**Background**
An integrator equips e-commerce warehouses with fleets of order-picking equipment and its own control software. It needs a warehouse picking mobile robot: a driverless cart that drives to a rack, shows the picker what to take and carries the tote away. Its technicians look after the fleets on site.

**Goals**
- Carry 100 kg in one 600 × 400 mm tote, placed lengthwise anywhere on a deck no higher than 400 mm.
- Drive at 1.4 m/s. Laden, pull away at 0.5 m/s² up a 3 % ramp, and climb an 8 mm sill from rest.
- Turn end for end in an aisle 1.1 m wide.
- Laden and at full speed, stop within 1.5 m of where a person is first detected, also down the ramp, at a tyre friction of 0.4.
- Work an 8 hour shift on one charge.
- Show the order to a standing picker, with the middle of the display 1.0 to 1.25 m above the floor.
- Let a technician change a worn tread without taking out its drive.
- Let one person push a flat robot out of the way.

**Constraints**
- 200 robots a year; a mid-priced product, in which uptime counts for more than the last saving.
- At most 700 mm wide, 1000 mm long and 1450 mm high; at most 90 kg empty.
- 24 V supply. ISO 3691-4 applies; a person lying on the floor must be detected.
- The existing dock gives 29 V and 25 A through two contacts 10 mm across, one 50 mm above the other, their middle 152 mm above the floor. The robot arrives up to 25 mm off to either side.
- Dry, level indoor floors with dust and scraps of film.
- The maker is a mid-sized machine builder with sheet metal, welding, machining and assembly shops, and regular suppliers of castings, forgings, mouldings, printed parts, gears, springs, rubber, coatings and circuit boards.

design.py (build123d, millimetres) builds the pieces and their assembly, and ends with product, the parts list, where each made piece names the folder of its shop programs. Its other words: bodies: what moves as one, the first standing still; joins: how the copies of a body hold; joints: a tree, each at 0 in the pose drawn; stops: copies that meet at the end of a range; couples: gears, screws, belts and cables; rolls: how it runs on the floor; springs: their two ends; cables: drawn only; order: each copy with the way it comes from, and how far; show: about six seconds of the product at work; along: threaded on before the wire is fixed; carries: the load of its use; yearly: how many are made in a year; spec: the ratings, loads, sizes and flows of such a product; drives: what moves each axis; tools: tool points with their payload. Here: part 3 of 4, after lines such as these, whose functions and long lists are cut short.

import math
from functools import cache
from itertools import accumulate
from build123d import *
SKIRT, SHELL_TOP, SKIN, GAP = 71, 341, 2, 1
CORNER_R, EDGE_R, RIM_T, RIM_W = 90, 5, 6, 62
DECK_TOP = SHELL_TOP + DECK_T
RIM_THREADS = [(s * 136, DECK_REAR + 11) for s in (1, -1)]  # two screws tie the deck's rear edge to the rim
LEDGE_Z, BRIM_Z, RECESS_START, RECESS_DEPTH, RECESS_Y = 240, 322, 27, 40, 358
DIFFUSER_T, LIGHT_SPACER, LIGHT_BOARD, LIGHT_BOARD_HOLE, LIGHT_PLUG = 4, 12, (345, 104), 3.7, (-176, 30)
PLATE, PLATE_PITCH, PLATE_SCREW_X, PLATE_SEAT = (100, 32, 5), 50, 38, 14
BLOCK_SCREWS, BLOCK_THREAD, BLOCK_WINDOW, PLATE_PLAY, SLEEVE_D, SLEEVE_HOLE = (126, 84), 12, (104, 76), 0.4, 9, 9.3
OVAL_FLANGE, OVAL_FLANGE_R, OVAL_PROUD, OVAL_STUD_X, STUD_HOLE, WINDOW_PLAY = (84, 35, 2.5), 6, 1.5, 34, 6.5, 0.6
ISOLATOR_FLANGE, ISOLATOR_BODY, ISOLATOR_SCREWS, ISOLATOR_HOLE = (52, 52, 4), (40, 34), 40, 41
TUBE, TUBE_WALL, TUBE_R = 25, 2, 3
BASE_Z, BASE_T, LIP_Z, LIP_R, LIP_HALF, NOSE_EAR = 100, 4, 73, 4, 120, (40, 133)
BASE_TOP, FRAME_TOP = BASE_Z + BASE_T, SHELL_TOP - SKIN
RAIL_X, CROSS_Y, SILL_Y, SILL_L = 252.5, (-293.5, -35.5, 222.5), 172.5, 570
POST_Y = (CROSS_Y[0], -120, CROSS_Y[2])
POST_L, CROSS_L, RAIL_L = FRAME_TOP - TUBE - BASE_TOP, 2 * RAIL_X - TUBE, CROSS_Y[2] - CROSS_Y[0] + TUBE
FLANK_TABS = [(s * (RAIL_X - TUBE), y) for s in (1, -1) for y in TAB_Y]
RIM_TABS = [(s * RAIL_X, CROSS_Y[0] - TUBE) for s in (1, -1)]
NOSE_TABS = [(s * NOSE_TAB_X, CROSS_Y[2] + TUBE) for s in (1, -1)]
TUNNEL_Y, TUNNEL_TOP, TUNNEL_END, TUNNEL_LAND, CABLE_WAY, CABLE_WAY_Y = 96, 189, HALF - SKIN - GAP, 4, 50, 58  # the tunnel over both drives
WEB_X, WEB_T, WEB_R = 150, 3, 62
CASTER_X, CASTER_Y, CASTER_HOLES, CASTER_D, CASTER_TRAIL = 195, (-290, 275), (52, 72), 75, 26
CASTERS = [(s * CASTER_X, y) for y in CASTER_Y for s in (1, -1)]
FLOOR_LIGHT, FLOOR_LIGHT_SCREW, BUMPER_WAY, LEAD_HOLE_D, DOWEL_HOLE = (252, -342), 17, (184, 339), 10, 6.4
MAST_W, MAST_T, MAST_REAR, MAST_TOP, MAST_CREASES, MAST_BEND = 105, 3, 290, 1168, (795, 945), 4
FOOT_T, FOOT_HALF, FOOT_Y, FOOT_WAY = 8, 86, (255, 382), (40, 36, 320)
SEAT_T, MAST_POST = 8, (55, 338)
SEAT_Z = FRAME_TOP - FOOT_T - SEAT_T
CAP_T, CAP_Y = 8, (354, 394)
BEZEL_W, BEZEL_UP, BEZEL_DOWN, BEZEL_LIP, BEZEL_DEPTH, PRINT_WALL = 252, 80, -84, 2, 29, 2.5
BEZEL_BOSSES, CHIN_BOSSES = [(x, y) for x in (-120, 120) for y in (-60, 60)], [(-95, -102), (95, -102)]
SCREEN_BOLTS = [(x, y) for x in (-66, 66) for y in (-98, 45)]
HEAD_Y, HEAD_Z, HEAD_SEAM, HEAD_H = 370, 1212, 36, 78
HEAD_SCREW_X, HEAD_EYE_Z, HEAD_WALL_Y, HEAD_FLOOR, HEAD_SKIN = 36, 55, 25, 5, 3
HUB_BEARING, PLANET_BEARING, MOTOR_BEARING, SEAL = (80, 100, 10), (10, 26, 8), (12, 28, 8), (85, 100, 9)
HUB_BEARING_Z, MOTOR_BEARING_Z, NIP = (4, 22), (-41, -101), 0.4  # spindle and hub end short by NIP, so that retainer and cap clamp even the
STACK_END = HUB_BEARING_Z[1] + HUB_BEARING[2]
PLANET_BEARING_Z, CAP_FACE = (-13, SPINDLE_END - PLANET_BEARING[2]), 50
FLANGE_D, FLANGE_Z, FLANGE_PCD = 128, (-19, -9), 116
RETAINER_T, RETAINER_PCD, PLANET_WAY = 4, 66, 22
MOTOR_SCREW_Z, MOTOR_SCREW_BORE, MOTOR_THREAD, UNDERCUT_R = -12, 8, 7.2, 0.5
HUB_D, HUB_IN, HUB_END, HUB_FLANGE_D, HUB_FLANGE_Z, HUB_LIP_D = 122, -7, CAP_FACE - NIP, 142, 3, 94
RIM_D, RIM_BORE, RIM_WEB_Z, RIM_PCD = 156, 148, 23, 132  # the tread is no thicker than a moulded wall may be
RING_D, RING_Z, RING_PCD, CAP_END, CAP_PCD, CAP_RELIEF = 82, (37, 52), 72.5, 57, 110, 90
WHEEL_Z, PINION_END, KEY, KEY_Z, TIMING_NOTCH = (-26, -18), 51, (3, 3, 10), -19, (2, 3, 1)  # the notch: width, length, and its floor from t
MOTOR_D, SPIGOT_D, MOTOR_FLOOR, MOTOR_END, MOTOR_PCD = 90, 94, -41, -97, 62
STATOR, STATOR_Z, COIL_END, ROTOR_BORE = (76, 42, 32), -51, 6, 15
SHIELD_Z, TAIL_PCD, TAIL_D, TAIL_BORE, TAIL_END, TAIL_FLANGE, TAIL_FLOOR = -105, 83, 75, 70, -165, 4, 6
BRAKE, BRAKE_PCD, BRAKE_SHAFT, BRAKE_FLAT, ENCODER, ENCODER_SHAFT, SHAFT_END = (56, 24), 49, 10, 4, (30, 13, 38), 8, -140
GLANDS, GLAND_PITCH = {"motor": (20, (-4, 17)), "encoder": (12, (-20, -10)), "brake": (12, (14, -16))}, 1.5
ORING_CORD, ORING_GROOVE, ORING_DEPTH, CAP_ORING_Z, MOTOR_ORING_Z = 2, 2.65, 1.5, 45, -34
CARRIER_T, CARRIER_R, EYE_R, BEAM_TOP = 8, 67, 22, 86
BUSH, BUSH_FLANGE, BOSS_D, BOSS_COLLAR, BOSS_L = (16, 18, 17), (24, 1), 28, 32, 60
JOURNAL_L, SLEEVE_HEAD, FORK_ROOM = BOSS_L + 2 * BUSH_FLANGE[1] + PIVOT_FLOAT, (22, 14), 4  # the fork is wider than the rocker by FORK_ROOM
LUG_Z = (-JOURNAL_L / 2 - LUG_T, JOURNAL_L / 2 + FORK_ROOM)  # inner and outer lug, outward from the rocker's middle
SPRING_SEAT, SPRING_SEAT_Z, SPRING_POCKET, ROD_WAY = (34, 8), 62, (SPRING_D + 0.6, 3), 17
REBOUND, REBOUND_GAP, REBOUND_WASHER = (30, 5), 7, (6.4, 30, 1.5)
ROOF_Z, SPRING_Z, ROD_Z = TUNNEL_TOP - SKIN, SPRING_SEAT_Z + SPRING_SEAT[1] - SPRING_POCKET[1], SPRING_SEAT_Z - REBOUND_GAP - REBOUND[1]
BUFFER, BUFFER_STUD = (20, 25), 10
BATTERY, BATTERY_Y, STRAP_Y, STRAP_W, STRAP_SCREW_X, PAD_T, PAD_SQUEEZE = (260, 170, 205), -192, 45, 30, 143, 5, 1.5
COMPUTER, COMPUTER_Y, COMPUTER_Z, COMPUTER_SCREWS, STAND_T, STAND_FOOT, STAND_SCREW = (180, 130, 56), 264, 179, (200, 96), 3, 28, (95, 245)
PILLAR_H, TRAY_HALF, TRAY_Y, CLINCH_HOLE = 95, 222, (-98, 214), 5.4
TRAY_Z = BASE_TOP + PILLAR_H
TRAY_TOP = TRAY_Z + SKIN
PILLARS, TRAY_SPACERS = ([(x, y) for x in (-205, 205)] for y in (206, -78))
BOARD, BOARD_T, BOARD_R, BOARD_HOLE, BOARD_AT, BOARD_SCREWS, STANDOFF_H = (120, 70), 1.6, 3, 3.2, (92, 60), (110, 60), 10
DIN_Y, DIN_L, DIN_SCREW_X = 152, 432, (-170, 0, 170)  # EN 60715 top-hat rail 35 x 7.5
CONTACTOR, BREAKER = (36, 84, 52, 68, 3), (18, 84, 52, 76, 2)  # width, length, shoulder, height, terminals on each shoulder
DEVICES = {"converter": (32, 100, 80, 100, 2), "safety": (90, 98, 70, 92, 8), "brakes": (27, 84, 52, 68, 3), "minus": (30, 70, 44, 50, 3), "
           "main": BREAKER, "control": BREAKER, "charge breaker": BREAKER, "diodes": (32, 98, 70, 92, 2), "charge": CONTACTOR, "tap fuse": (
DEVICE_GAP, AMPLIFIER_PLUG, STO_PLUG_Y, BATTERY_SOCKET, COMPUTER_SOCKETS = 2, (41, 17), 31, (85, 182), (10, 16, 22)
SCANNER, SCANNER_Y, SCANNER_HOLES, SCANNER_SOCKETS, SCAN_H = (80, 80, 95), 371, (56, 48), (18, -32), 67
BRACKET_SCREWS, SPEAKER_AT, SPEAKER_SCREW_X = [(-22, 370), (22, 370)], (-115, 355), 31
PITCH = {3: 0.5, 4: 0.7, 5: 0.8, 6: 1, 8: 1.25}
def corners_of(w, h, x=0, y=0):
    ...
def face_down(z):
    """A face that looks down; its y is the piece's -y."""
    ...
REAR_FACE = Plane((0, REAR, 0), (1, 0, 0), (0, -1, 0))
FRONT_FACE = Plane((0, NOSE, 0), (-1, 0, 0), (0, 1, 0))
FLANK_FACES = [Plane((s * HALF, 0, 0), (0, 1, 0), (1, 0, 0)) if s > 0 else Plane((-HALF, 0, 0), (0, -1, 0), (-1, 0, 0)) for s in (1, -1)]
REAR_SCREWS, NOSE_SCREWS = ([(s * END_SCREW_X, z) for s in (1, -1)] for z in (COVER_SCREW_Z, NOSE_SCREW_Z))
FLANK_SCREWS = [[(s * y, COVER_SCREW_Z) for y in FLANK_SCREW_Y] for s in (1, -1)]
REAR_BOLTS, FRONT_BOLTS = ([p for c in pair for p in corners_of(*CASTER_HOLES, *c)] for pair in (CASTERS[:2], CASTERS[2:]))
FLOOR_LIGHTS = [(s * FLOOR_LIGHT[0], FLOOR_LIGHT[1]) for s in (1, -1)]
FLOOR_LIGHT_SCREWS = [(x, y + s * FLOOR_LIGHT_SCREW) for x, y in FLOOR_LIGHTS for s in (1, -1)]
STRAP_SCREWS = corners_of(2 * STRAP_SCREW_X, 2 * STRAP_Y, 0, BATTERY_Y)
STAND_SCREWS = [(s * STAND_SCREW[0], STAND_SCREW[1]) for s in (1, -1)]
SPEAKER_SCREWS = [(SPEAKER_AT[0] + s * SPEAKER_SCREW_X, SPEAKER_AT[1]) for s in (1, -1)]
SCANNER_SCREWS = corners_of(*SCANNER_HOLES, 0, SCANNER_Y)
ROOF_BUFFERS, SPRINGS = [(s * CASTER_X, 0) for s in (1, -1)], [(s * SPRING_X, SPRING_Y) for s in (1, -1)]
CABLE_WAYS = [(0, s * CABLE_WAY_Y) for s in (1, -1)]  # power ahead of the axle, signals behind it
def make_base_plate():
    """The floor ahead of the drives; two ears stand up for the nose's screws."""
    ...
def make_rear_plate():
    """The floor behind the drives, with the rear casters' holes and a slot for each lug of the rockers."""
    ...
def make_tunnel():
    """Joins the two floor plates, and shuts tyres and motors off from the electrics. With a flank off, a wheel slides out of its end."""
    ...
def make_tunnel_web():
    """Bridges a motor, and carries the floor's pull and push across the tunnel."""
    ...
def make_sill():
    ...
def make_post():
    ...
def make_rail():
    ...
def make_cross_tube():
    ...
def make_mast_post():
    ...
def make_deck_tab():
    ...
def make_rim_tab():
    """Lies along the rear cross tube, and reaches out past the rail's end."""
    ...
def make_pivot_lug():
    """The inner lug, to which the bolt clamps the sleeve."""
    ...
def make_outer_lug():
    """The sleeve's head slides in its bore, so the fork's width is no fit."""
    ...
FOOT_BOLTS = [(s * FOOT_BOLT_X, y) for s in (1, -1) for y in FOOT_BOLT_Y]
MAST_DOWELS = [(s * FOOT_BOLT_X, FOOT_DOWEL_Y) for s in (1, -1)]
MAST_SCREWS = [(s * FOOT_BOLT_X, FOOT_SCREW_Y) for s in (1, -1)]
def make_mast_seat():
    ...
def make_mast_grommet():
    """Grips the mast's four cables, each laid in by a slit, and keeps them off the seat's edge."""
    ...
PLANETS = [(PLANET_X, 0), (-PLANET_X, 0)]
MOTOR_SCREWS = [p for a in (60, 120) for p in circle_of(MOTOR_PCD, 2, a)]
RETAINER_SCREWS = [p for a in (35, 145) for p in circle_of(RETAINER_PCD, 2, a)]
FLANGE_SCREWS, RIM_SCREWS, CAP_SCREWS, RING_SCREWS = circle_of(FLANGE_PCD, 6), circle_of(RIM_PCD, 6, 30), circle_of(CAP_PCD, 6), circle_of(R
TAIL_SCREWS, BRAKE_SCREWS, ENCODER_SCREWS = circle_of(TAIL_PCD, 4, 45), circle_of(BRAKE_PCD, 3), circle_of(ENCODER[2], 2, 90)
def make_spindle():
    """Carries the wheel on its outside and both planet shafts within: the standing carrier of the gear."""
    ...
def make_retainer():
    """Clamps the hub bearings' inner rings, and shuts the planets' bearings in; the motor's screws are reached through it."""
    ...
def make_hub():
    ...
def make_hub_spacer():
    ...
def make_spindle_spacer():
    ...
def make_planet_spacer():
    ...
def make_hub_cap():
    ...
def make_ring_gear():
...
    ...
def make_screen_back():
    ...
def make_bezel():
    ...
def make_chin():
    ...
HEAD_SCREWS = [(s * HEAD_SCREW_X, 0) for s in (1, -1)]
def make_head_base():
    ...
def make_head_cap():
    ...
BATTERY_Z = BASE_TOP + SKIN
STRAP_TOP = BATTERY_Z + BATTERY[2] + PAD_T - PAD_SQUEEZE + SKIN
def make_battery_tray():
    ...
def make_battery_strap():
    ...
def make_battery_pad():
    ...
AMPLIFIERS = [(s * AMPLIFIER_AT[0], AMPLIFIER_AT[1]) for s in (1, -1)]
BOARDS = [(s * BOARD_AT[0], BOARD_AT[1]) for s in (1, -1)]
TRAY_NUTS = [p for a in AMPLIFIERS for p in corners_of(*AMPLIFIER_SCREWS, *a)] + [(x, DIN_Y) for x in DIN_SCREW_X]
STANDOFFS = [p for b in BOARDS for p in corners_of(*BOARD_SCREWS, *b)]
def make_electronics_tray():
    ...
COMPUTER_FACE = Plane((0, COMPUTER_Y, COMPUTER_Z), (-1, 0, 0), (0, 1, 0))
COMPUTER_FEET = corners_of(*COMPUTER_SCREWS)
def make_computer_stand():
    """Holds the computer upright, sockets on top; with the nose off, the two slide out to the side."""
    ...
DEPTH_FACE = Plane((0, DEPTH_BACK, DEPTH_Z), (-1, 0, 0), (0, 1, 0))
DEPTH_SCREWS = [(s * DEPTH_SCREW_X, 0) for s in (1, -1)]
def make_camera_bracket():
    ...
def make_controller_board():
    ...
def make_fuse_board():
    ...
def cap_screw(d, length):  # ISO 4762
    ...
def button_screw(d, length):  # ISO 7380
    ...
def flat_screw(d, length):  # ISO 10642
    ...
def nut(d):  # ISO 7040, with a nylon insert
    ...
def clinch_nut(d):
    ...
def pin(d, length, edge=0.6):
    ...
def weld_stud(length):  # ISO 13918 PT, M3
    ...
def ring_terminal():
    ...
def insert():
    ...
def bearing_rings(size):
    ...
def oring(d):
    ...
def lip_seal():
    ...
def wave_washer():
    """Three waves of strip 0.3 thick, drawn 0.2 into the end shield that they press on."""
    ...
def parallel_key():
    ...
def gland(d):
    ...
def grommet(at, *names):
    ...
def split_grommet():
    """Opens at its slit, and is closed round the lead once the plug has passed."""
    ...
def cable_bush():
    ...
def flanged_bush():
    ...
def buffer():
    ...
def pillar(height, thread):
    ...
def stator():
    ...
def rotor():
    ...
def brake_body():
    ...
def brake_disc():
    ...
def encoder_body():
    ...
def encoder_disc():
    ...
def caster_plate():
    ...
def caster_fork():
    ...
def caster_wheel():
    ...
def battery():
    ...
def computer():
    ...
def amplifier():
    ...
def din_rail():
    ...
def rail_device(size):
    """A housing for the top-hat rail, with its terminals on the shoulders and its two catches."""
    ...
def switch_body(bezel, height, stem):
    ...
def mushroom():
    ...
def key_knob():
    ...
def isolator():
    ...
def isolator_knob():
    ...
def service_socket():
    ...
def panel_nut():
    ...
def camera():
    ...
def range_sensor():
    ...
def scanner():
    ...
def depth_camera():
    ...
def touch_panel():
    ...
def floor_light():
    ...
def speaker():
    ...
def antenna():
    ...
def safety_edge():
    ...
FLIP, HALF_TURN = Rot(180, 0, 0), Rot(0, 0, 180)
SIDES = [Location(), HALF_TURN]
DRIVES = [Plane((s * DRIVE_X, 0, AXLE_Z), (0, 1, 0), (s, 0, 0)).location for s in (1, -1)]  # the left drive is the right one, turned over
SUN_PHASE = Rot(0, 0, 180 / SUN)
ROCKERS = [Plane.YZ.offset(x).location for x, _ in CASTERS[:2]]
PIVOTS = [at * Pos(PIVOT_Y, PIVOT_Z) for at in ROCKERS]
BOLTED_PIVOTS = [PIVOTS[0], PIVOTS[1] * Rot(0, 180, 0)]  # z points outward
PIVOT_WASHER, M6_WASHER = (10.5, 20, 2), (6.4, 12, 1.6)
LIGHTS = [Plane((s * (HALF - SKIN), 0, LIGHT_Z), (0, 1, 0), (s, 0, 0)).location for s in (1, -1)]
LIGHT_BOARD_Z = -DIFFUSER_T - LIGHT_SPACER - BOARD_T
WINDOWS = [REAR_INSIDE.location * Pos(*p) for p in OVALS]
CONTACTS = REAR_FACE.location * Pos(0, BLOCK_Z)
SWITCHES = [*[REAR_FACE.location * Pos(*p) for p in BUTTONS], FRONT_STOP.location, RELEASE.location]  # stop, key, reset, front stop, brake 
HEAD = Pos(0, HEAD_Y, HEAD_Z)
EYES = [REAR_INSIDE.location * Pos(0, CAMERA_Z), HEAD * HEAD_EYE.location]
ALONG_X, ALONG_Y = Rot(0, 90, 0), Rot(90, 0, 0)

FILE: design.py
DEVICE_EDGES = list(accumulate(size[0] + DEVICE_GAP for size in DEVICES.values()))
ON_RAIL = {name: Pos(edge - (size[0] + DEVICE_GAP + DEVICE_EDGES[-1]) / 2, DIN_Y, TRAY_TOP) for (name, size), edge in zip(DEVICES.items(), DEVICE_EDGES)}
AMPLIFIERS_AT = [Pos(*p, TRAY_TOP) * side for p, side in zip(AMPLIFIERS, SIDES)]
FUSES, CONTROLLER = [Pos(*p, TRAY_Z + STANDOFF_H) for p in BOARDS]


def spots(frame, points, z=0, flip=False):
    frame = frame.location if isinstance(frame, Plane) else frame
    return [frame * Pos(x, y, z) * (FLIP if flip else Location()) for x, y in points]


def level(points, z, flip=False):
    return spots(Location(), points, z, flip)


def in_each(frames, points=((0, 0),), z=0, flip=False):
    return [at for frame in frames for at in spots(frame, points, z, flip)]


def in_drives(points=((0, 0),), z=0, flip=False):
    return in_each(DRIVES, points, z, flip)


def stacked(points, heights):
    return [at * Pos(0, 0, z) for at in in_drives(points) for z in heights]


def copies(piece, places):
    return [Part(piece.wrapped.Moved(at.wrapped)) for at in places]


if __name__ == "__main__":
    hub_inner, hub_outer = bearing_rings(HUB_BEARING)
    planet_inner, planet_outer = bearing_rings(PLANET_BEARING)
    motor_inner, motor_outer = bearing_rings(MOTOR_BEARING)
    assembly = Compound(children=[
        Location() * make_base_plate(),  # Base plate-1
        Location() * make_rear_plate(),  # Rear plate-1
        Location() * make_tunnel(),  # Tunnel-1
        *copies(make_tunnel_web(), [Plane.YZ.offset(s * WEB_X - WEB_T / 2).location for s in (1, -1)]),  # Tunnel web
        Pos(0, SILL_Y, BASE_Z - TUBE / 2) * ALONG_X * make_sill(),  # Sill-1
        *copies(make_post(), [Pos(s * RAIL_X, y, BASE_TOP + POST_L / 2) for s in (1, -1) for y in POST_Y]),  # Post
        *copies(make_rail(), [Pos(s * RAIL_X, CROSS_Y[1], FRAME_TOP - TUBE / 2) * ALONG_Y for s in (1, -1)]),  # Rail
        *copies(make_cross_tube(), [Pos(0, y, FRAME_TOP - TUBE / 2) * ALONG_X for y in CROSS_Y]),  # Cross tube
        *copies(make_mast_post(), [Pos(s * MAST_POST[0], MAST_POST[1], (BASE_TOP + SEAT_Z) / 2) for s in (1, -1)]),  # Mast post
        Pos(0, 0, SEAT_Z) * make_mast_seat(),  # Mast seat-1
        Pos(0, FOOT_WAY[2], SEAT_Z) * make_mast_grommet(),  # Mast grommet-1
        *copies(make_deck_tab(), level(FLANK_TABS + NOSE_TABS, FRAME_TOP)),  # Deck tab
        *copies(make_rim_tab(), [at * side for at, side in zip(level(RIM_TABS, SHELL_TOP - RIM_T), SIDES)]),  # Rim tab
        *copies(make_pivot_lug(), in_each(BOLTED_PIVOTS, z=LUG_Z[0])),  # Pivot lug
        *copies(make_outer_lug(), in_each(BOLTED_PIVOTS, z=LUG_Z[1])),  # Outer lug
        *copies(caster_plate(), level(CASTERS, BASE_Z)),  # Caster plate
        *copies(caster_fork(), [at * HALF_TURN for at in level(CASTERS, BASE_Z)]),  # Caster fork
        *copies(caster_wheel(), [Pos(x, y + CASTER_TRAIL, CASTER_D / 2) * ALONG_X for x, y in CASTERS]),  # Caster wheel
        *copies(cap_screw(8, 20), level(REAR_BOLTS + FRONT_BOLTS, BASE_TOP)),  # Caster bolt
        *copies(nut(8), level(REAR_BOLTS + FRONT_BOLTS, BASE_Z - 3, True)),  # Caster nut
        *copies(floor_light(), level(FLOOR_LIGHTS, BASE_Z)),  # Floor light

        *copies(button_screw(3, 8), level(FLOOR_LIGHT_SCREWS, BASE_Z - 3, True)),  # Floor light screw
        *copies(cable_bush(), level([*FLOOR_LIGHTS, BUMPER_WAY], BASE_TOP)),  # Cable bush

        *copies(make_spindle(), DRIVES),  # Spindle
        *copies(make_planet_shaft(), in_drives(PLANETS)),  # Planet shaft
        *copies(planet_inner, stacked(PLANETS, PLANET_BEARING_Z)),  # Planet bearing inner ring
        *copies(planet_outer, stacked(PLANETS, PLANET_BEARING_Z)),  # Planet bearing outer ring
        *copies(make_planet_spacer(), in_drives(PLANETS, PLANET_BEARING_Z[0] + PLANET_BEARING[2])),  # Planet spacer
        *copies(parallel_key(), in_drives(PLANETS)),  # Planet key
        *copies(make_planet_wheel(), in_drives(PLANETS)),  # Planet wheel
        *copies(ring(4.3, 12, 1), in_drives(PLANETS, WHEEL_Z[0] - 1)),  # Planet washer
        *copies(button_screw(4, 8), in_drives(PLANETS, WHEEL_Z[0] - 1, True)),  # Planet screw
        *copies(make_hub(), DRIVES),  # Hub
        *copies(hub_inner, stacked([(0, 0)], HUB_BEARING_Z)),  # Hub bearing inner ring
        *copies(hub_outer, stacked([(0, 0)], HUB_BEARING_Z)),  # Hub bearing outer ring
        *copies(make_hub_spacer(), in_drives(z=HUB_BEARING_Z[0] + HUB_BEARING[2])),  # Hub spacer
        *copies(make_spindle_spacer(), in_drives(z=HUB_BEARING_Z[0] + HUB_BEARING[2])),  # Spindle spacer
        *copies(lip_seal(), in_drives(z=HUB_IN)),  # Hub seal
        *copies(make_retainer(), DRIVES),  # Retainer
        *copies(flat_screw(4, 12), in_drives(RETAINER_SCREWS, STACK_END + RETAINER_T)),  # Retainer screw
        *copies(make_hub_cap(), DRIVES),  # Hub cap
        *copies(make_ring_gear(), DRIVES),  # Ring gear
        *copies(flat_screw(4, 12), in_drives(RING_SCREWS, CAP_END)),  # Ring screw
        *copies(oring(HUB_BEARING[1]), in_drives(z=CAP_ORING_Z)),  # Cap O-ring
        *copies(flat_screw(4, 16), in_drives(CAP_SCREWS, CAP_END)),  # Cap screw
        *copies(make_rim(), DRIVES),  # Rim
        *copies(make_tyre(), DRIVES),  # Tyre
        *copies(cap_screw(5, 30), in_drives(RIM_SCREWS, RIM_WEB_Z)),  # Rim screw
        *copies(make_motor_housing(), DRIVES),  # Motor housing
        *copies(oring(SPIGOT_D), in_drives(z=MOTOR_ORING_Z)),  # Motor O-ring
        *copies(cap_screw(4, 25), in_drives(MOTOR_SCREWS, MOTOR_SCREW_Z)),  # Motor screw
        *copies(stator(), in_drives(z=STATOR_Z)),  # Stator
        *copies(make_motor_shaft(), [at * SUN_PHASE for at in DRIVES]),  # Motor shaft
        *copies(rotor(), in_drives(z=STATOR_Z)),  # Rotor
        *copies(motor_inner, stacked([(0, 0)], MOTOR_BEARING_Z)),  # Motor bearing inner ring
        *copies(motor_outer, stacked([(0, 0)], MOTOR_BEARING_Z)),  # Motor bearing outer ring
        *copies(wave_washer(), in_drives(z=MOTOR_BEARING_Z[1] - WAVE_GAP)),  # Wave washer
        *copies(make_end_shield(), DRIVES),  # End shield
        *copies(brake_body(), in_drives(z=SHIELD_Z)),  # Brake body
        *copies(brake_disc(), [at * SUN_PHASE for at in in_drives(z=SHIELD_Z)]),  # Brake disc
        *copies(cap_screw(3, 30), in_drives(BRAKE_SCREWS, BRAKE_END, True)),  # Brake screw
        *copies(encoder_body(), in_drives(z=BRAKE_END)),  # Encoder body
        *copies(encoder_disc(), [at * SUN_PHASE for at in in_drives(z=BRAKE_END - 0.5)]),  # Encoder disc
        *copies(button_screw(3, 8), in_drives(ENCODER_SCREWS, BRAKE_END - 2, True)),  # Encoder screw
        *copies(make_tail_cover(), DRIVES),  # Tail cover
        *copies(cap_screw(3, 20), in_drives(TAIL_SCREWS, SHIELD_Z - TAIL_FLANGE, True)),  # Tail screw
        *copies(gland(20), in_drives([GLANDS["motor"][1]], TAIL_END, True)),  # Power gland
        *copies(gland(12), in_drives([GLANDS["encoder"][1], GLANDS["brake"][1]], TAIL_END, True)),  # Signal gland

        *copies(make_carrier(), ROCKERS),  # Carrier
        *copies(make_spring_seat(), [at * side * Rot(0, 0, -90) for at, side in zip(level(SPRINGS, SPRING_SEAT_Z), SIDES)]),  # Spring seat
        *copies(make_pivot_boss(), PIVOTS),  # Pivot boss
        *copies(cap_screw(6, 18), in_drives(FLANGE_SCREWS, FLANGE_Z[0] - CARRIER_T, True)),  # Flange screw
        *copies(flanged_bush(), [at * end * Pos(0, 0, BOSS_L / 2) for at in PIVOTS for end in (Location(), FLIP)]),  # Bush
        *copies(make_pivot_sleeve(), in_each(BOLTED_PIVOTS, z=-JOURNAL_L / 2)),  # Pivot sleeve
        *copies(cap_screw(10, 100), in_each(BOLTED_PIVOTS, z=SLEEVE_L - JOURNAL_L / 2)),  # Pivot bolt
        *copies(ring(*PIVOT_WASHER), in_each(BOLTED_PIVOTS, z=LUG_Z[0], flip=True)),  # Pivot washer
        *copies(nut(10), in_each(BOLTED_PIVOTS, z=LUG_Z[0] - PIVOT_WASHER[2], flip=True)),  # Pivot nut
        *copies(make_spring_cup(), level(SPRINGS, ROOF_Z, True)),  # Spring cup
        *copies(make_spring_rod(), level(SPRINGS, ROD_Z)),  # Spring rod
        *copies(ring(*M6_WASHER), level(SPRINGS, TUNNEL_TOP)),  # Rod washer
        *copies(cap_screw(6, 45), level(SPRINGS, TUNNEL_TOP + M6_WASHER[2])),  # Rod screw
        *copies(make_spring(), level(SPRINGS, SPRING_Z)),  # Spring
        *copies(make_rebound_pad(), level(SPRINGS, ROD_Z)),  # Rebound pad
        *copies(ring(*REBOUND_WASHER), level(SPRINGS, ROD_Z, True)),  # Rebound washer
        *copies(cap_screw(6, 18), level(SPRINGS, ROD_Z - REBOUND_WASHER[2], True)),  # Rebound screw
        *copies(buffer(), level(ROOF_BUFFERS, ROOF_Z)),  # Buffer
        *copies(nut(6), level(ROOF_BUFFERS, TUNNEL_TOP)),  # Buffer nut

        Location() * make_computer_stand(),  # Computer stand-1
        *copies(clinch_nut(4), spots(COMPUTER_FACE, COMPUTER_FEET, -STAND_T, True)),  # Stand nut
        COMPUTER_FACE.location * computer(),  # Computer-1
        *copies(button_screw(4, 8), spots(COMPUTER_FACE, COMPUTER_FEET, 2)),  # Computer screw
        *copies(button_screw(4, 8), level(STAND_SCREWS, BASE_TOP + STAND_T)),  # Stand screw
        Pos(*SPEAKER_AT, BASE_TOP) * speaker(),  # Speaker-1
        *copies(button_screw(3, 8), level(SPEAKER_SCREWS, BASE_TOP + 2)),  # Speaker screw
        Pos(0, SCANNER_Y, BASE_TOP) * scanner(),  # Laser scanner-1
        *copies(button_screw(5, 12), level(SCANNER_SCREWS, BASE_Z, True)),  # Scanner screw
        *copies(pillar(PILLAR_H, 12), level(PILLARS, BASE_TOP)),  # Pillar
        *copies(pillar(TRAY_Z - TUNNEL_TOP, 7), level(TRAY_SPACERS, TUNNEL_TOP)),  # Tray spacer
        Pos(0, 0, TRAY_Z) * make_electronics_tray(),  # Electronics tray-1
        *copies(button_screw(4, 8), level(PILLARS + TRAY_SPACERS, TRAY_TOP)),  # Tray screw
        *copies(clinch_nut(4), level(TRAY_NUTS, TRAY_Z, True)),  # Tray nut
        *copies(ring(3, 4.2, STANDOFF_H), level(STANDOFFS, TRAY_Z)),  # Standoff
        Pos(*CABLE_WAYS[0], ROOF_Z) * grommet(CABLE_WAYS[0], "motor"),  # Grommet-1
        Pos(*CABLE_WAYS[1], ROOF_Z) * grommet(CABLE_WAYS[1], "encoder", "brake"),  # Signal grommet-1
        *copies(amplifier(), AMPLIFIERS_AT),  # Servo amplifier
        *copies(button_screw(4, 8), level(TRAY_NUTS[:8], TRAY_TOP + 3)),  # Amplifier screw
        FUSES * make_fuse_board(),  # Fuse board-1
        CONTROLLER * make_controller_board(),  # Controller board-1
        *copies(button_screw(3, 6), level(STANDOFFS, TRAY_Z + STANDOFF_H + BOARD_T)),  # Board screw
        Pos(0, DIN_Y, TRAY_TOP) * din_rail(),  # Device rail-1
        *copies(button_screw(4, 8), level(TRAY_NUTS[8:], TRAY_TOP + 1)),  # Rail screw
        ON_RAIL["converter"] * rail_device(DEVICES["converter"]),  # Converter-1
        ON_RAIL["safety"] * rail_device(DEVICES["safety"]),  # Safety controller-1
        ON_RAIL["brakes"] * rail_device(DEVICES["brakes"]),  # Safety relay-1
        ON_RAIL["diodes"] * rail_device(DEVICES["diodes"]),  # Charge diodes-1
        ON_RAIL["minus"] * rail_device(DEVICES["minus"]),  # Minus block-1
        ON_RAIL["plus"] * rail_device(DEVICES["plus"]),  # Plus block-1
        *copies(rail_device(CONTACTOR), [ON_RAIL["drive 1"], ON_RAIL["drive 2"], ON_RAIL["charge"]]),  # Contactor
        ON_RAIL["main"] * rail_device(BREAKER),  # Main breaker-1
        ON_RAIL["charge breaker"] * rail_device(BREAKER),  # Charge breaker-1
        ON_RAIL["control"] * rail_device(BREAKER),  # Control breaker-1
        ON_RAIL["tap fuse"] * rail_device(DEVICES["tap fuse"]),  # Tap fuse-1
        Pos(0, BATTERY_Y, BASE_TOP) * make_battery_tray(),  # Battery tray-1
        Pos(0, BATTERY_Y, BATTERY_Z) * battery(),  # Battery-1
        *copies(make_battery_pad(), level([(0, BATTERY_Y + s * STRAP_Y) for s in (1, -1)], STRAP_TOP - SKIN - PAD_T)),  # Battery pad
        *copies(make_battery_strap(), level([(0, BATTERY_Y + s * STRAP_Y) for s in (1, -1)], BASE_TOP)),  # Battery strap
        *copies(cap_screw(4, 10), level(STRAP_SCREWS, BASE_TOP + 2 * SKIN)),  # Strap screw

        Pos(0, 0, SEAT_Z + SEAT_T) * make_mast_foot(),  # Mast foot-1
        *copies(make_mast_cheek(), [Plane.YZ.offset(x).location for x in (MAST_INSIDE / 2, -MAST_W / 2)]),  # Mast cheek
        Location() * make_mast_rear(),  # Mast rear-1
        Location() * make_mast_front(),  # Mast front-1
        Pos(0, 0, MAST_TOP) * make_mast_cap(),  # Mast cap-1
        Pos(0, HEAD_Y, MAST_TOP + CAP_T) * make_neck(),  # Neck-1
        SCREEN.offset(SEAT_BACK).location * make_screen_seat(),  # Screen seat-1
        *copies(pin(6, 16), level(MAST_DOWELS, SEAT_Z)),  # Mast dowel
        *copies(flat_screw(8, 16), level(FOOT_BOLTS, FRAME_TOP)),  # Mast bolt
        SCREEN.offset(BACK_Z).location * make_screen_back(),  # Screen back-1
        *copies(clinch_nut(5), spots(SCREEN, SCREEN_BOLTS, -BEZEL_DEPTH)),  # Screen nut
        SCREEN.location * touch_panel(),  # Touch panel-1
        *copies(button_screw(4, 10), spots(SCREEN, VESA_HOLES, BACK_Z, True)),  # Panel screw
        SCREEN.location * make_bezel(),  # Bezel-1
        SCREEN.location * make_chin(),  # Chin-1
        *copies(insert(), spots(SCREEN, BEZEL_BOSSES + CHIN_BOSSES, -BEZEL_DEPTH, True) + spots(HEAD, HEAD_SCREWS, HEAD_H - HEAD_SKIN)),  # Insert
        *copies(button_screw(3, 8), spots(SCREEN, BEZEL_BOSSES + CHIN_BOSSES, BACK_Z, True)),  # Bezel screw
        *copies(button_screw(5, 12), spots(SCREEN, SCREEN_BOLTS, SEAT_BACK, True)),  # Screen bolt
        HEAD * make_head_base(),  # Head base-1
        *copies(ring(3.2, 7, 0.5), spots(HEAD, NECK_SCREWS, HEAD_FLOOR)),  # Neck washer
        *copies(button_screw(3, 10), spots(HEAD, NECK_SCREWS, HEAD_FLOOR + 0.5)),  # Neck screw
        HEAD * Pos(0, -26, HEAD_FLOOR) * antenna(),  # Antenna-1
        *copies(camera(), EYES),  # Camera
        *copies(button_screw(3, 8), spots(EYES[0], CAMERA_SCREWS, SKIN) + spots(EYES[1], CAMERA_SCREWS, 3)),  # Camera screw
        HEAD * make_head_cap(),  # Head cap-1
        *copies(button_screw(3, 8), spots(HEAD, HEAD_SCREWS, HEAD_H)),  # Head screw

        Location() * make_nose_cover(),  # Nose cover-1
        Location() * make_nose_brim(),  # Nose brim-1
        Location() * make_nose_band(),  # Nose band-1
        Location() * make_nose_ledge(),  # Nose ledge-1
        Location() * make_nose_wall(),  # Nose wall-1
        Location() * make_nose_top(),  # Nose top-1
        DEPTH_WAY.location * split_grommet(),  # Camera grommet-1
        Location() * make_camera_bracket(),  # Camera bracket-1
        *copies(clinch_nut(4), level(BRACKET_SCREWS, LEDGE_Z + SKIN)),  # Bracket nut
        DEPTH_FACE.location * depth_camera(),  # Depth camera-1
        *copies(button_screw(3, 6), spots(DEPTH_FACE, DEPTH_SCREWS, -SKIN, True)),  # Depth camera screw
        *copies(button_screw(4, 8), level(BRACKET_SCREWS, LEDGE_Z - SKIN, True)),  # Bracket screw
        Location() * safety_edge(),  # Safety edge-1
        *copies(button_screw(4, 10), in_each(BUMPER_SCREWS, z=-SKIN, flip=True)),  # Bumper screw
        Location() * make_rear_cover(),  # Rear cover-1
        Location() * make_rear_rim(),  # Rear rim-1
        CONTACTS * make_contact_block(),  # Contact block-1
        *copies(button_screw(5, 12), spots(CONTACTS, corners_of(*BLOCK_SCREWS), -SKIN, True)),  # Block screw
        *copies(make_contact_sleeve(), in_each(spots(CONTACTS, PLATE_AT), PLATE_SCREWS)),  # Contact sleeve
        *copies(make_contact_plate(), spots(CONTACTS, PLATE_AT, PLATE_SEAT)),  # Contact plate
        *copies(flat_screw(6, 30), in_each(spots(CONTACTS, PLATE_AT), PLATE_SCREWS, PLATE_SEAT + PLATE[2])),  # Contact screw
        *copies(ring_terminal(), in_each(spots(CONTACTS, PLATE_AT), PLATE_SCREWS[:1], 0, True)),  # Ring terminal
        *copies(ring(*M6_WASHER), in_each(spots(CONTACTS, PLATE_AT), PLATE_SCREWS[1:], 0, True)),  # Contact washer
        *copies(nut(6), [at for frame in spots(CONTACTS, PLATE_AT) for p, t in zip(PLATE_SCREWS, (1, 1.6)) for at in spots(frame, [p], -t, True)]),  # Contact nut
        *copies(weld_stud(10), in_each(WINDOWS, OVAL_STUDS, 0, True)),  # Window stud
        *copies(make_oval_window(), WINDOWS),  # Oval window
        *copies(range_sensor(), in_each(WINDOWS, z=-OVAL_FLANGE[2])),  # Range sensor
        *copies(nut(3), in_each(WINDOWS, OVAL_STUDS, -OVAL_FLANGE[2] - 2, True)),  # Window nut
        *copies(switch_body(29, 8, 18), SWITCHES[::3]),  # Stop switch
        *copies(mushroom(), SWITCHES[::3]),  # Stop mushroom
        SWITCHES[1] * switch_body(29, 9, 23),  # Key switch-1
        SWITCHES[1] * key_knob(),  # Key-1
        SWITCHES[2] * switch_body(26, 8, 16),  # Reset switch-1
        SWITCHES[2] * Pos(0, 0, 2) * pin(16, 8, 1),  # Reset button-1
        SWITCHES[4] * switch_body(26, 8, 16),  # Release switch-1
        SWITCHES[4] * Pos(0, 0, 2) * pin(16, 8, 1),  # Release button-1
        SERVICE.location * service_socket(),  # Service socket-1
        *copies(clinch_nut(4), spots(ISOLATOR, ISOLATOR_NUTS, -SKIN, True)),  # Isolator nut
        ISOLATOR.location * isolator(),  # Isolator-1
        ISOLATOR.location * isolator_knob(),  # Isolator knob-1
        *copies(button_screw(4, 10), spots(ISOLATOR, ISOLATOR_NUTS, ISOLATOR_FLANGE[2])),  # Isolator screw
        *copies(panel_nut(), in_each([*SWITCHES, SERVICE], z=-SKIN, flip=True)),  # Panel nut
        Location() * make_right_flank(),  # Right flank-1
        Location() * make_left_flank(),  # Left flank-1
        *copies(weld_stud(25), in_each(LIGHTS, LIGHT_STUDS, 0, True)),  # Light stud
        *copies(make_diffuser(), LIGHTS),  # Diffuser
        *copies(ring(3.2, 10, LIGHT_SPACER), in_each(LIGHTS, LIGHT_STUDS, LIGHT_BOARD_Z + BOARD_T)),  # Light spacer
        *copies(make_light_board(), in_each(LIGHTS, z=LIGHT_BOARD_Z)),  # Light board
        *copies(nut(3), in_each(LIGHTS, LIGHT_STUDS, LIGHT_BOARD_Z, True)),  # Light nut
        *copies(button_screw(4, 8), spots(FRONT_FACE, NOSE_SCREWS) + spots(REAR_FACE, REAR_SCREWS) + spots(FLANK_FACES[0], FLANK_SCREWS[0]) + spots(FLANK_FACES[1], FLANK_SCREWS[1])),  # Cover screw
        *copies(make_deck_pad(), level([(0, y) for y in CROSS_Y[:2]], FRAME_TOP)),  # Deck pad
        Location() * make_deck(),  # Deck-1
        *copies(flat_screw(5, 12), level(FLANK_TABS + NOSE_TABS + RIM_THREADS, DECK_TOP)),  # Deck screw
        *copies(flat_screw(5, 16), level(RIM_TABS, DECK_TOP)),  # Rear deck screw
        *copies(ring(*M6_WASHER), level(MAST_SCREWS, DECK_TOP)),  # Deck washer
        *copies(cap_screw(6, 25), level(MAST_SCREWS, DECK_TOP + 1.6)),  # Deck bolt
    ])


# ================================================================== the product
def each(name, last, first=1):
    return [f"{name}-{k}" for k in range(first, last + 1)]


def of(k, *names):
    """The copies that belong to set k (a drive, a planet, a flank); a name with a number has so many in each set."""
    return [copy for name in names for n, count in [(name, 1) if isinstance(name, str) else name] for copy in each(n, (k + 1) * count, k * count + 1)]


def made(folder, material, finish, **more):
    return {"folder": folder, "material": material, "finish": finish, **more}


def unit(name, finish, grams, material="steel", **more):
    return {"bought": name, "finish": finish, "grams": grams, "material": material, **more}


def thread(d, start, end, male=False, pitch=None):
    return {"male": male, "d": d, "pitch": pitch or PITCH[d], "from": list(start), "to": list(end)}


def inner_threads(d, plane, points, depth):
    return [thread(d, plane.from_local_coords((x, y, 0)), plane.from_local_coords((x, y, -depth))) for x, y in points]


def put(what, way=None, travel=0, **more):
    what = [what] if isinstance(what, str) else what
    return {"put": what, **({"from": list(way), "travel": travel} if way else {}), **more}


def group(name, *steps):
    return {"group": name, "steps": list(steps)}


def point(at, x=0, y=0, z=0):
    return list((at * Pos(x, y, z)).position)


def axis_of(at):
    return list(Plane(at).z_dir)


S235, SHEET, ALLOY, GEAR_STEEL = "mild steel S235", "aluminium 5052-H32", "aluminium 6061-T6", "case-hardening steel 16MnCr5"
BLACK, WHITE, BRIGHT = "#17181a paint", "#ecead9 paint", "aluminium"
ABOVE, BELOW, AHEAD, BEHIND = (0, 0, 1), (0, 0, -1), (0, 1, 0), (0, -1, 0)
HAND = ("right", "left")
CORNER = ("rear right", "rear left", "front right", "front left")
MOTOR, BRAKE_UNIT, ENCODER_UNIT = "frameless brushless motor 76 x 32, 24 V 300 W, 0.9 N m, 8 poles, Hall sensors", "spring-applied brake 24 V 9 W 1 N m", "modular safety encoder, SIL 2 PL d, sin/cos 1024 periods, 5 V, with a D-bore hub"
CASTER, STOP, KEY_SWITCH, RESET = "swivel castor 75 mm, polyurethane, 80 kg", "emergency stop switch 22 mm, 2 NC, 24 V 3 A", "key switch 22 mm, 24 V 3 A", "push button switch 22 mm, 24 V 3 A"
RELEASE_SWITCH = "push button switch 22 mm, 1 NO and 1 NC, mechanically linked, 24 V 3 A"
ISOLATOR_SWITCH = "rotary battery isolator switch 48 V 125 A, lockable off, with auxiliary contact"
PANEL_THREAD = [thread(22, (0, 0, 0), (0, 0, -16), True, 1.5)]
STANDARD = {
    "ISO4762 M3x20": ["Tail screw"], "ISO4762 M3x30": ["Brake screw"], "ISO4762 M4x10": ["Strap screw"], "ISO4762 M5x30": ["Rim screw"], "ISO4762 M6x18": ["Flange screw", "Rebound screw"],
    "ISO4762 M6x25": ["Deck bolt"], "ISO4762 M6x45": ["Rod screw"], "ISO4762 M8x20": ["Caster bolt"], "ISO4762 M10x100": ["Pivot bolt"], "ISO7089 M10": ["Pivot washer"], "ISO7040 M10": ["Pivot nut"],
    "ISO7380 M3x6": ["Depth camera screw", "Board screw"],
    "ISO7380 M3x8": ["Floor light screw", "Encoder screw", "Speaker screw", "Bezel screw", "Camera screw", "Head screw"],
    "ISO7380 M4x8": ["Planet screw", "Computer screw", "Stand screw", "Bracket screw", "Tray screw", "Amplifier screw", "Rail screw", "Cover screw"],
    "ISO7380 M4x10": ["Panel screw", "Bumper screw", "Isolator screw"], "ISO7380 M5x12": ["Screen bolt", "Block screw", "Scanner screw"], "ISO4762 M4x25": ["Motor screw"], "ISO7380 M3x10": ["Neck screw"], "ISO7089 M3": ["Neck washer"],
    "ISO10642 M4x12": ["Retainer screw", "Ring screw"], "ISO10642 M4x16": ["Cap screw"], "ISO10642 M8x16": ["Mast bolt"],
    "ISO10511 M3": ["Window nut", "Light nut"], "ISO7040 M8": ["Caster nut"], "ISO7040 M6": ["Contact nut", "Buffer nut"], "ISO7089 M6": ["Contact washer", "Deck washer", "Rod washer"],
    "ISO2338 6x16": ["Mast dowel"], "CLINCH M4": ["Tray nut", "Stand nut", "Bracket nut", "Isolator nut"], "CLINCH M5": ["Screen nut"], "STANDOFF M3x10": ["Standoff"], "INSERT M3x6": ["Insert"],
    "BEARING 6000": ["Planet bearing inner ring", "Planet bearing outer ring"], "BEARING 6001": ["Motor bearing inner ring", "Motor bearing outer ring"],
    "ORING 97x2": ["Cap O-ring"], "ORING 91x2": ["Motor O-ring"], "GLAND M12": ["Signal gland"],
}
PIECES = {
    "Base plate": made("base_plate", S235, BLACK), "Sill": made("sill", S235, BLACK), "Post": made("post", S235, BLACK), "Rail": made("rail", S235, BLACK),
    "Cross tube": made("cross_tube", S235, BLACK), "Mast post": made("mast_post", S235, BLACK), "Mast seat": made("mast_seat", S235, BLACK),
    "Deck tab": made("deck_tab", S235, BLACK), "Rim tab": made("rim_tab", S235, BLACK), "Pivot lug": made("pivot_lug", S235, BLACK),
    "Rear plate": made("rear_plate", S235, BLACK), "Tunnel": made("tunnel", S235, BLACK), "Tunnel web": made("tunnel_web", S235, BLACK), "Outer lug": made("outer_lug", S235, BLACK),
    "Spindle": made("spindle", ALLOY, "dark grey hard anodised aluminium"), "Planet shaft": made("planet_shaft", GEAR_STEEL, "steel"), "Planet wheel": made("planet_wheel", GEAR_STEEL, "steel"),
    "Planet spacer": made("planet_spacer", "free-cutting steel 11SMnPb30", "steel"), "Hub": made("hub", ALLOY, BRIGHT), "Hub spacer": made("hub_spacer", ALLOY, BRIGHT),
    "Spindle spacer": made("spindle_spacer", ALLOY, BRIGHT), "Retainer": made("retainer", S235, "blackened steel"), "Hub cap": made("hub_cap", ALLOY, BRIGHT), "Ring gear": made("ring_gear", "alloy steel 42CrMo4", "steel"),
    "Rim": made("rim", ALLOY, "black anodised aluminium"), "Tyre": made("tyre", "TPU", "#8f7650 rubber"),  # polyurethane, 92 Shore A
    "Motor housing": made("motor_housing", ALLOY, "black anodised aluminium"), "Motor shaft": made("motor_shaft", GEAR_STEEL, "steel"),
    "End shield": made("end_shield", ALLOY, "black anodised aluminium"), "Tail cover": made("tail_cover", ALLOY, "black anodised aluminium"),
    "Carrier": made("carrier", S235, BLACK), "Spring seat": made("spring_seat", S235, BLACK), "Pivot boss": made("pivot_boss", S235, BLACK), "Pivot sleeve": made("pivot_sleeve", "stainless steel 303", "stainless steel"),
    "Camera bracket": made("camera_bracket", SHEET, BRIGHT), "Computer stand": made("computer_stand", SHEET, BRIGHT), "Mast grommet": made("mast_grommet", "rubber EPDM", "black rubber"), "Electronics tray": made("electronics_tray", SHEET, BRIGHT),
    "Fuse board": made("fuse_board", "FR4", "green plastic"), "Controller board": made("controller_board", "FR4", "green plastic"), "Light board": made("light_board", "FR4", "white plastic"),
    "Battery tray": made("battery_tray", SHEET, BRIGHT), "Battery strap": made("battery_strap", SHEET, BRIGHT), "Battery pad": made("battery_pad", "foam", "black rubber"),
    "Mast foot": made("mast_foot", SHEET, BLACK), "Mast cheek": made("mast_cheek", SHEET, BLACK), "Mast rear": made("mast_rear", SHEET, BLACK), "Mast front": made("mast_front", SHEET, BLACK),

    "Mast cap": made("mast_cap", SHEET, BLACK), "Neck": made("neck", ALLOY, BLACK), "Screen seat": made("screen_seat", SHEET, BLACK), "Screen back": made("screen_back", SHEET, BLACK),
    "Bezel": made("bezel", "PA12", BLACK), "Chin": made("chin", "PA12", BLACK), "Head base": made("head_base", "PA12", "#232427 paint"), "Head cap": made("head_cap", "PA12", "#232427 paint"),
    "Nose cover": made("nose_cover", SHEET, BLACK), "Nose brim": made("nose_brim", SHEET, BLACK), "Nose band": made("nose_band", SHEET, BLACK),
    "Nose ledge": made("nose_ledge", SHEET, BLACK), "Nose wall": made("nose_wall", SHEET, BLACK), "Nose top": made("nose_top", SHEET, BLACK),
    "Rear cover": made("rear_cover", SHEET, WHITE), "Rear rim": made("rear_rim", SHEET, WHITE), "Right flank": made("right_flank", SHEET, WHITE), "Left flank": made("left_flank", SHEET, WHITE),
    "Contact block": made("contact_block", "acetal (POM)", "black plastic"), "Contact plate": made("contact_plate", "brass C360", "#8d6a48 brass"), "Contact sleeve": made("contact_sleeve", "brass C360", "brass"),
    "Oval window": made("oval_window", "PC", "#14141c plastic"), "Diffuser": made("diffuser", "acrylic", "#9fb2e6 plastic"),
    "Deck pad": made("deck_pad", "rubber EPDM", "black rubber"), "Deck": made("deck", SHEET, "#bdbeba paint"),
    "Spring": made("spring", "spring steel", "zinc steel"), "Spring cup": made("spring_cup", ALLOY, BRIGHT), "Spring rod": made("spring_rod", "free-cutting steel 11SMnPb30", "zinc steel"),
    "Rebound pad": made("rebound_pad", "rubber EPDM", "black rubber"),
    **{name: {"bought": standard} for standard, names in STANDARD.items() for name in names},
    **{name: {"bought": standard, "finish": "stainless steel"} for name, standard in (("Deck screw", "ISO10642 M5x12"), ("Rear deck screw", "ISO10642 M5x16"), ("Contact screw", "ISO10642 M6x30"))},
    "Caster plate": unit(CASTER, "blackened steel", 220), "Caster fork": unit(CASTER, "blackened steel", 200), "Caster wheel": unit(CASTER, "#6b583c plastic", 130, "TPU"),
    "Floor light": unit("LED floor light module, blue, 24 V 2 W", "#2a46d8 plastic", 15, "PC"),
    "Planet key": unit("parallel key DIN 6885 A 3x3x10", "steel", 0.65), "Planet washer": unit("washer ISO 7093 M4", "zinc steel", 1),
    "Hub bearing inner ring": unit("ball bearing 6816-2RS C3 80x100x10", "steel", 55), "Hub bearing outer ring": unit("ball bearing 6816-2RS C3 80x100x10", "steel", 95),
    "Hub seal": unit("radial shaft seal 85x100x9 NBR", "black rubber", 30, "rubber NBR"), "Wave washer": unit("wave washer for a 28 mm bearing", "blackened steel", 0.45, "spring steel", flexible=True),
    "Stator": unit(MOTOR, "copper", 720), "Rotor": unit(MOTOR, "steel", 260),
    "Brake body": unit(BRAKE_UNIT, "blackened steel", 300, threads=inner_threads(3, face_down(-BRAKE[1]), ENCODER_SCREWS, 8)), "Brake disc": unit(BRAKE_UNIT, "steel", 35),
    "Encoder body": unit(ENCODER_UNIT, "black plastic", 12, "PC"), "Encoder disc": unit(ENCODER_UNIT, BRIGHT, 3, ALLOY),
    "Bush": unit("flanged steel-backed PTFE bush ISO 3547 16x18x17", "zinc steel", 9), "Rebound washer": unit("large washer 6.4x30x1.5", "zinc steel", 8),
    "Buffer": unit("rubber buffer 20 x 25 with an M6 stud", "black rubber", 14, "rubber NR", threads=[thread(6, (0, 0, 0), (0, 0, BUFFER_STUD), True)]),
    "Power gland": unit("cable gland M20x1.5 for 6 to 12 mm", "black plastic", 10, "PA6", threads=[thread(20, (0, 0, 0), (0, 0, -8), True, GLAND_PITCH)]),
    "Computer": unit("fanless navigation computer with WLAN radio, 12 V 45 W", "dark grey paint", 1500, ALLOY),
    "Speaker": unit("loudspeaker 50 mm 8 ohm 2 W", "black plastic", 45), "Depth camera": unit("USB stereo depth camera 5 V 2 W", "#2c2e33 paint", 72, ALLOY, threads=inner_threads(3, face_down(0), DEPTH_SCREWS, 6)),
    **{name: unit(f"hex spacer M4 x {height}, male and female", "zinc steel", grams, threads=[thread(4, (0, 0, 0), (0, 0, -6), True), thread(4, (0, 0, height), (0, 0, height - deep))])
       for name, height, deep, grams in (("Pillar", PILLAR_H, 12, 36), ("Tray spacer", TRAY_Z - TUNNEL_TOP, 7, 4))},
    "Grommet": unit("split grommet for a 50 mm hole, gripping two cables", "black rubber", 14, "rubber EPDM"), "Signal grommet": unit("split grommet for a 50 mm hole, gripping four cables", "black rubber", 14, "rubber EPDM"),
    "Cable bush": unit("push-in grommet for a 10 mm hole", "black rubber", 0.4, "rubber EPDM"), "Camera grommet": unit("split grommet for a 20 mm hole, gripping one cable", "black rubber", 3, "rubber EPDM"),
    "Servo amplifier": unit("servo amplifier 24 V, 20 A rated 50 A peak, CANopen, quick stop input, two-channel safe torque off", "black anodised aluminium", 380, ALLOY),
    "Device rail": unit("top-hat rail EN 60715 35x7.5", "zinc steel", 135),
    "Converter": unit("DC-DC converter 24 V to 12 V 120 W, rail mounted", "#b9bcc0 plastic", 450, "PC"), "Safety relay": unit("force-guided safety relay 24 V 1 W, two 6 A contacts in series, rail mounted", "#e2c21c plastic", 110, "PA6"),
    "Safety controller": unit("safety controller 24 V 6 W with two-axis speed monitor for sin/cos and Hall signals, and 8k2 edge input, rail mounted", "#e2c21c plastic", 480, "PA6"),
    "Charge diodes": unit("ideal-diode module 24 V, two inputs of 40 A, rail mounted", "#b9bcc0 plastic", 280, "PC"),
    "Minus block": unit("six-way terminal block 125 A, rail mounted", "#3d63a8 plastic", 95, "PA6"), "Plus block": unit("four-way terminal block 125 A, rail mounted", "#b23a2e plastic", 70, "PA6"),
    "Contactor": unit("DC contactor 24 V coil 3 W, 63 A, with mirror contact, rail mounted", "#d9dadc plastic", 260, "PA6"),
    "Main breaker": unit("DC circuit breaker 50 A, rail mounted", "#d9dadc plastic", 120, "PA6"), "Charge breaker": unit("DC circuit breaker 32 A, rail mounted", "#d9dadc plastic", 120, "PA6"),
    "Control breaker": unit("DC circuit breaker 10 A, rail mounted", "#d9dadc plastic", 120, "PA6"), "Tap fuse": unit("fuse terminal for 6 mm2 with a 1 A fuse 5x20, rail mounted", "#2c2e33 plastic", 25, "PA6"),
    "Isolator": unit(ISOLATOR_SWITCH, "black plastic", 140, "PA6"), "Isolator knob": unit(ISOLATOR_SWITCH, "#2c2e33 plastic", 18, "PA6"),
    "Battery": unit("lithium iron phosphate battery 24 V 60 Ah with protection BMS, thermistor, fuse, CAN and carrying handle", "#2f4f86 paint", 13000),
    "Touch panel": unit("10.1 inch touch panel 12 V 6 W, VESA 75", "#e9a9f0 plastic", 650, "glass", threads=inner_threads(4, face_down(-BEZEL_DEPTH), VESA_HOLES, 10)),
    "Antenna": unit("adhesive WLAN antenna", "black plastic", 2, "PC"), "Camera": unit("USB camera module 5 V 1 W", "black plastic", 30, ALLOY, threads=inner_threads(3, Plane.XY, CAMERA_SCREWS, 9)),
    "Laser scanner": unit("safety laser scanner 24 V 6 W, type 3, 270 degrees, switched fields to 3 m, two OSSD outputs, Ethernet", "#1c1d22 plastic", 800, ALLOY, threads=inner_threads(5, face_down(0), corners_of(*SCANNER_HOLES), 10)),
    "Safety edge": unit("safety edge 20 x 35 on its rail, 24 V", "black rubber", 520, "rubber EPDM", threads=[t for p in BUMPER_SCREWS for t in inner_threads(4, p.offset(9), [(0, 0)], 9)]),
    "Ring terminal": unit("ring terminal M6 for 6 mm2", "copper", 4, "copper"),
    "Window stud": unit("weld stud ISO 13918 M3x10", BRIGHT, 0.2, SHEET, threads=[thread(3, (0, 0, 1), (0, 0, 10), True)]),
    "Light stud": unit("weld stud ISO 13918 M3x25", BRIGHT, 0.5, SHEET, threads=[thread(3, (0, 0, 1), (0, 0, 25), True)]),
    "Light spacer": unit("nylon spacer 3.2x10x12", "white plastic", 1, "PA6"), "Range sensor": unit("infrared range sensor 5 V 0.5 W", "black plastic", 10, "PC"),
    "Stop switch": unit(STOP, "#3a3b3e plastic", 40, "PA6", threads=PANEL_THREAD), "Stop mushroom": unit(STOP, "#c8322c plastic", 15, "PC"),
    "Key switch": unit(KEY_SWITCH, "chrome", 55, "zinc", threads=PANEL_THREAD), "Key": unit(KEY_SWITCH, "black plastic", 12, "PA6"),
    "Reset switch": unit(RESET, "chrome", 35, "zinc", threads=PANEL_THREAD), "Reset button": unit(RESET, "stainless steel", 6),
    "Release switch": unit(RELEASE_SWITCH, "chrome", 35, "zinc", threads=PANEL_THREAD), "Release button": unit(RELEASE_SWITCH, "#dcc01e plastic", 2, "PC"),
    "Service socket": unit("keyed two-pole panel socket 22 mm, 30 V 20 A", "black plastic", 20, "PA6", threads=PANEL_THREAD),
    "Panel nut": unit("panel nut M22x1.5", "zinc steel", 7, threads=[thread(22, (0, 0, 0), (0, 0, 5), pitch=1.5)]),
}

BODIES, JOINTS, JOINS, COUPLES, STOPS, MODULES = {"frame": []}, [], [], [], [], []


def join(kind, ones, others):
    """Joins copies pair by pair, or all of them to one."""
    JOINS.extend([a, b, kind] for a, b in zip(ones, [others] * len(ones) if isinstance(others, str) else others))


def joint(name, kind, on, moves, at, axis, **more):
    BODIES[name] = moves
    JOINTS.append({"name": name, "type": kind, "on": on, "moves": name, "at": list(at), "axis": list(axis), **more})


def caster_steps(k):
    return [put(of(k, "Caster plate", "Caster fork", "Caster wheel"), BELOW, 40), put(of(k, ("Caster bolt", 4)), ABOVE, 30),
            *[put(of(2 * k + n, ("Caster nut", 2)), path=[[0, 0, -16], [way, 0, 0], [0, 0, -85]]) for n, way in enumerate((-30, 30))]]


# MIG welds of frame and rockers; TIG welds of mast, nose and rear cover; stud welds behind the covers
join("weld", ["Sill-1", "Tunnel-1", "Post-3", "Post-6", *each("Mast post", 2)], "Base plate-1")
join("weld", ["Tunnel-1", *each("Post", 2), *each("Post", 5, 4), *each("Pivot lug", 2), *each("Outer lug", 2)], "Rear plate-1")
join("weld", each("Tunnel web", 2), "Tunnel-1")
join("weld", each("Rim tab", 2), "Cross tube-1")
for k in (0, 1):
    join("weld", of(k, ("Post", 3), ("Deck tab", 3)) + each("Cross tube", 3), f"Rail-{k + 1}")
    join("weld", of(k, "Spring seat", "Pivot boss"), f"Carrier-{k + 1}")
    join("weld", ["Mast foot-1", "Mast rear-1", "Mast front-1", "Mast cap-1", "Screen seat-1"], f"Mast cheek-{k + 1}")
    join("weld", of(k, ("Light stud", 4)), f"{HAND[k].title()} flank-1")
join("weld", ["Deck tab-7", "Deck tab-8", "Mast seat-1"], "Cross tube-3")
join("weld", each("Mast post", 2), "Mast seat-1")
join("weld", ["Mast rear-1", "Mast front-1"], "Mast foot-1")
join("weld", ["Neck-1"], "Mast cap-1")
join("weld", ["Nose band-1", "Nose ledge-1", "Nose top-1"], "Nose cover-1")
join("weld", ["Nose band-1"], "Nose ledge-1")
join("weld", ["Nose ledge-1", "Nose top-1"], "Nose wall-1")
join("weld", ["Nose brim-1"], "Nose top-1")
join("weld", ["Rear rim-1", *each("Window stud", 4)], "Rear cover-1")
join("press", each("Tray nut", 11) + each("Standoff", 8), "Electronics tray-1")
join("press", each("Screen nut", 4) + each("Stand nut", 4) + each("Bracket nut", 2), ["Screen back-1"] * 4 + ["Computer stand-1"] * 4 + ["Camera bracket-1"] * 2)
join("press", each("Insert", 8), ["Bezel-1"] * 4 + ["Chin-1"] * 2 + ["Head base-1"] * 2)  # melted in with a hot tip
join("press", each("Isolator nut", 4), "Nose wall-1")
join("press", each("Mast dowel", 2), "Mast seat-1")
join("press", each("Rebound pad", 2), each("Spring rod", 2))
join("press", each("Bush", 4), [boss for boss in each("Pivot boss", 2) for _ in range(2)])
join("press", each("Cable bush", 3) + ["Mast grommet-1"], ["Rear plate-1", "Rear plate-1", "Base plate-1", "Mast seat-1"])
join("snap", ["Grommet-1", "Signal grommet-1", "Camera grommet-1"], ["Tunnel-1", "Tunnel-1", "Nose wall-1"])
RAIL_DEVICES = ["Converter-1", "Safety controller-1", "Safety relay-1", "Minus block-1", "Plus block-1", *each("Contactor", 3), "Main breaker-1", "Charge breaker-1", "Control breaker-1", "Charge diodes-1", "Tap fuse-1"]
join("snap", RAIL_DEVICES, "Device rail-1")
join("glue", each("Battery pad", 2) + each("Deck pad", 2) + ["Antenna-1"], each("Battery strap", 2) + each("Cross tube", 2) + ["Head base-1"])
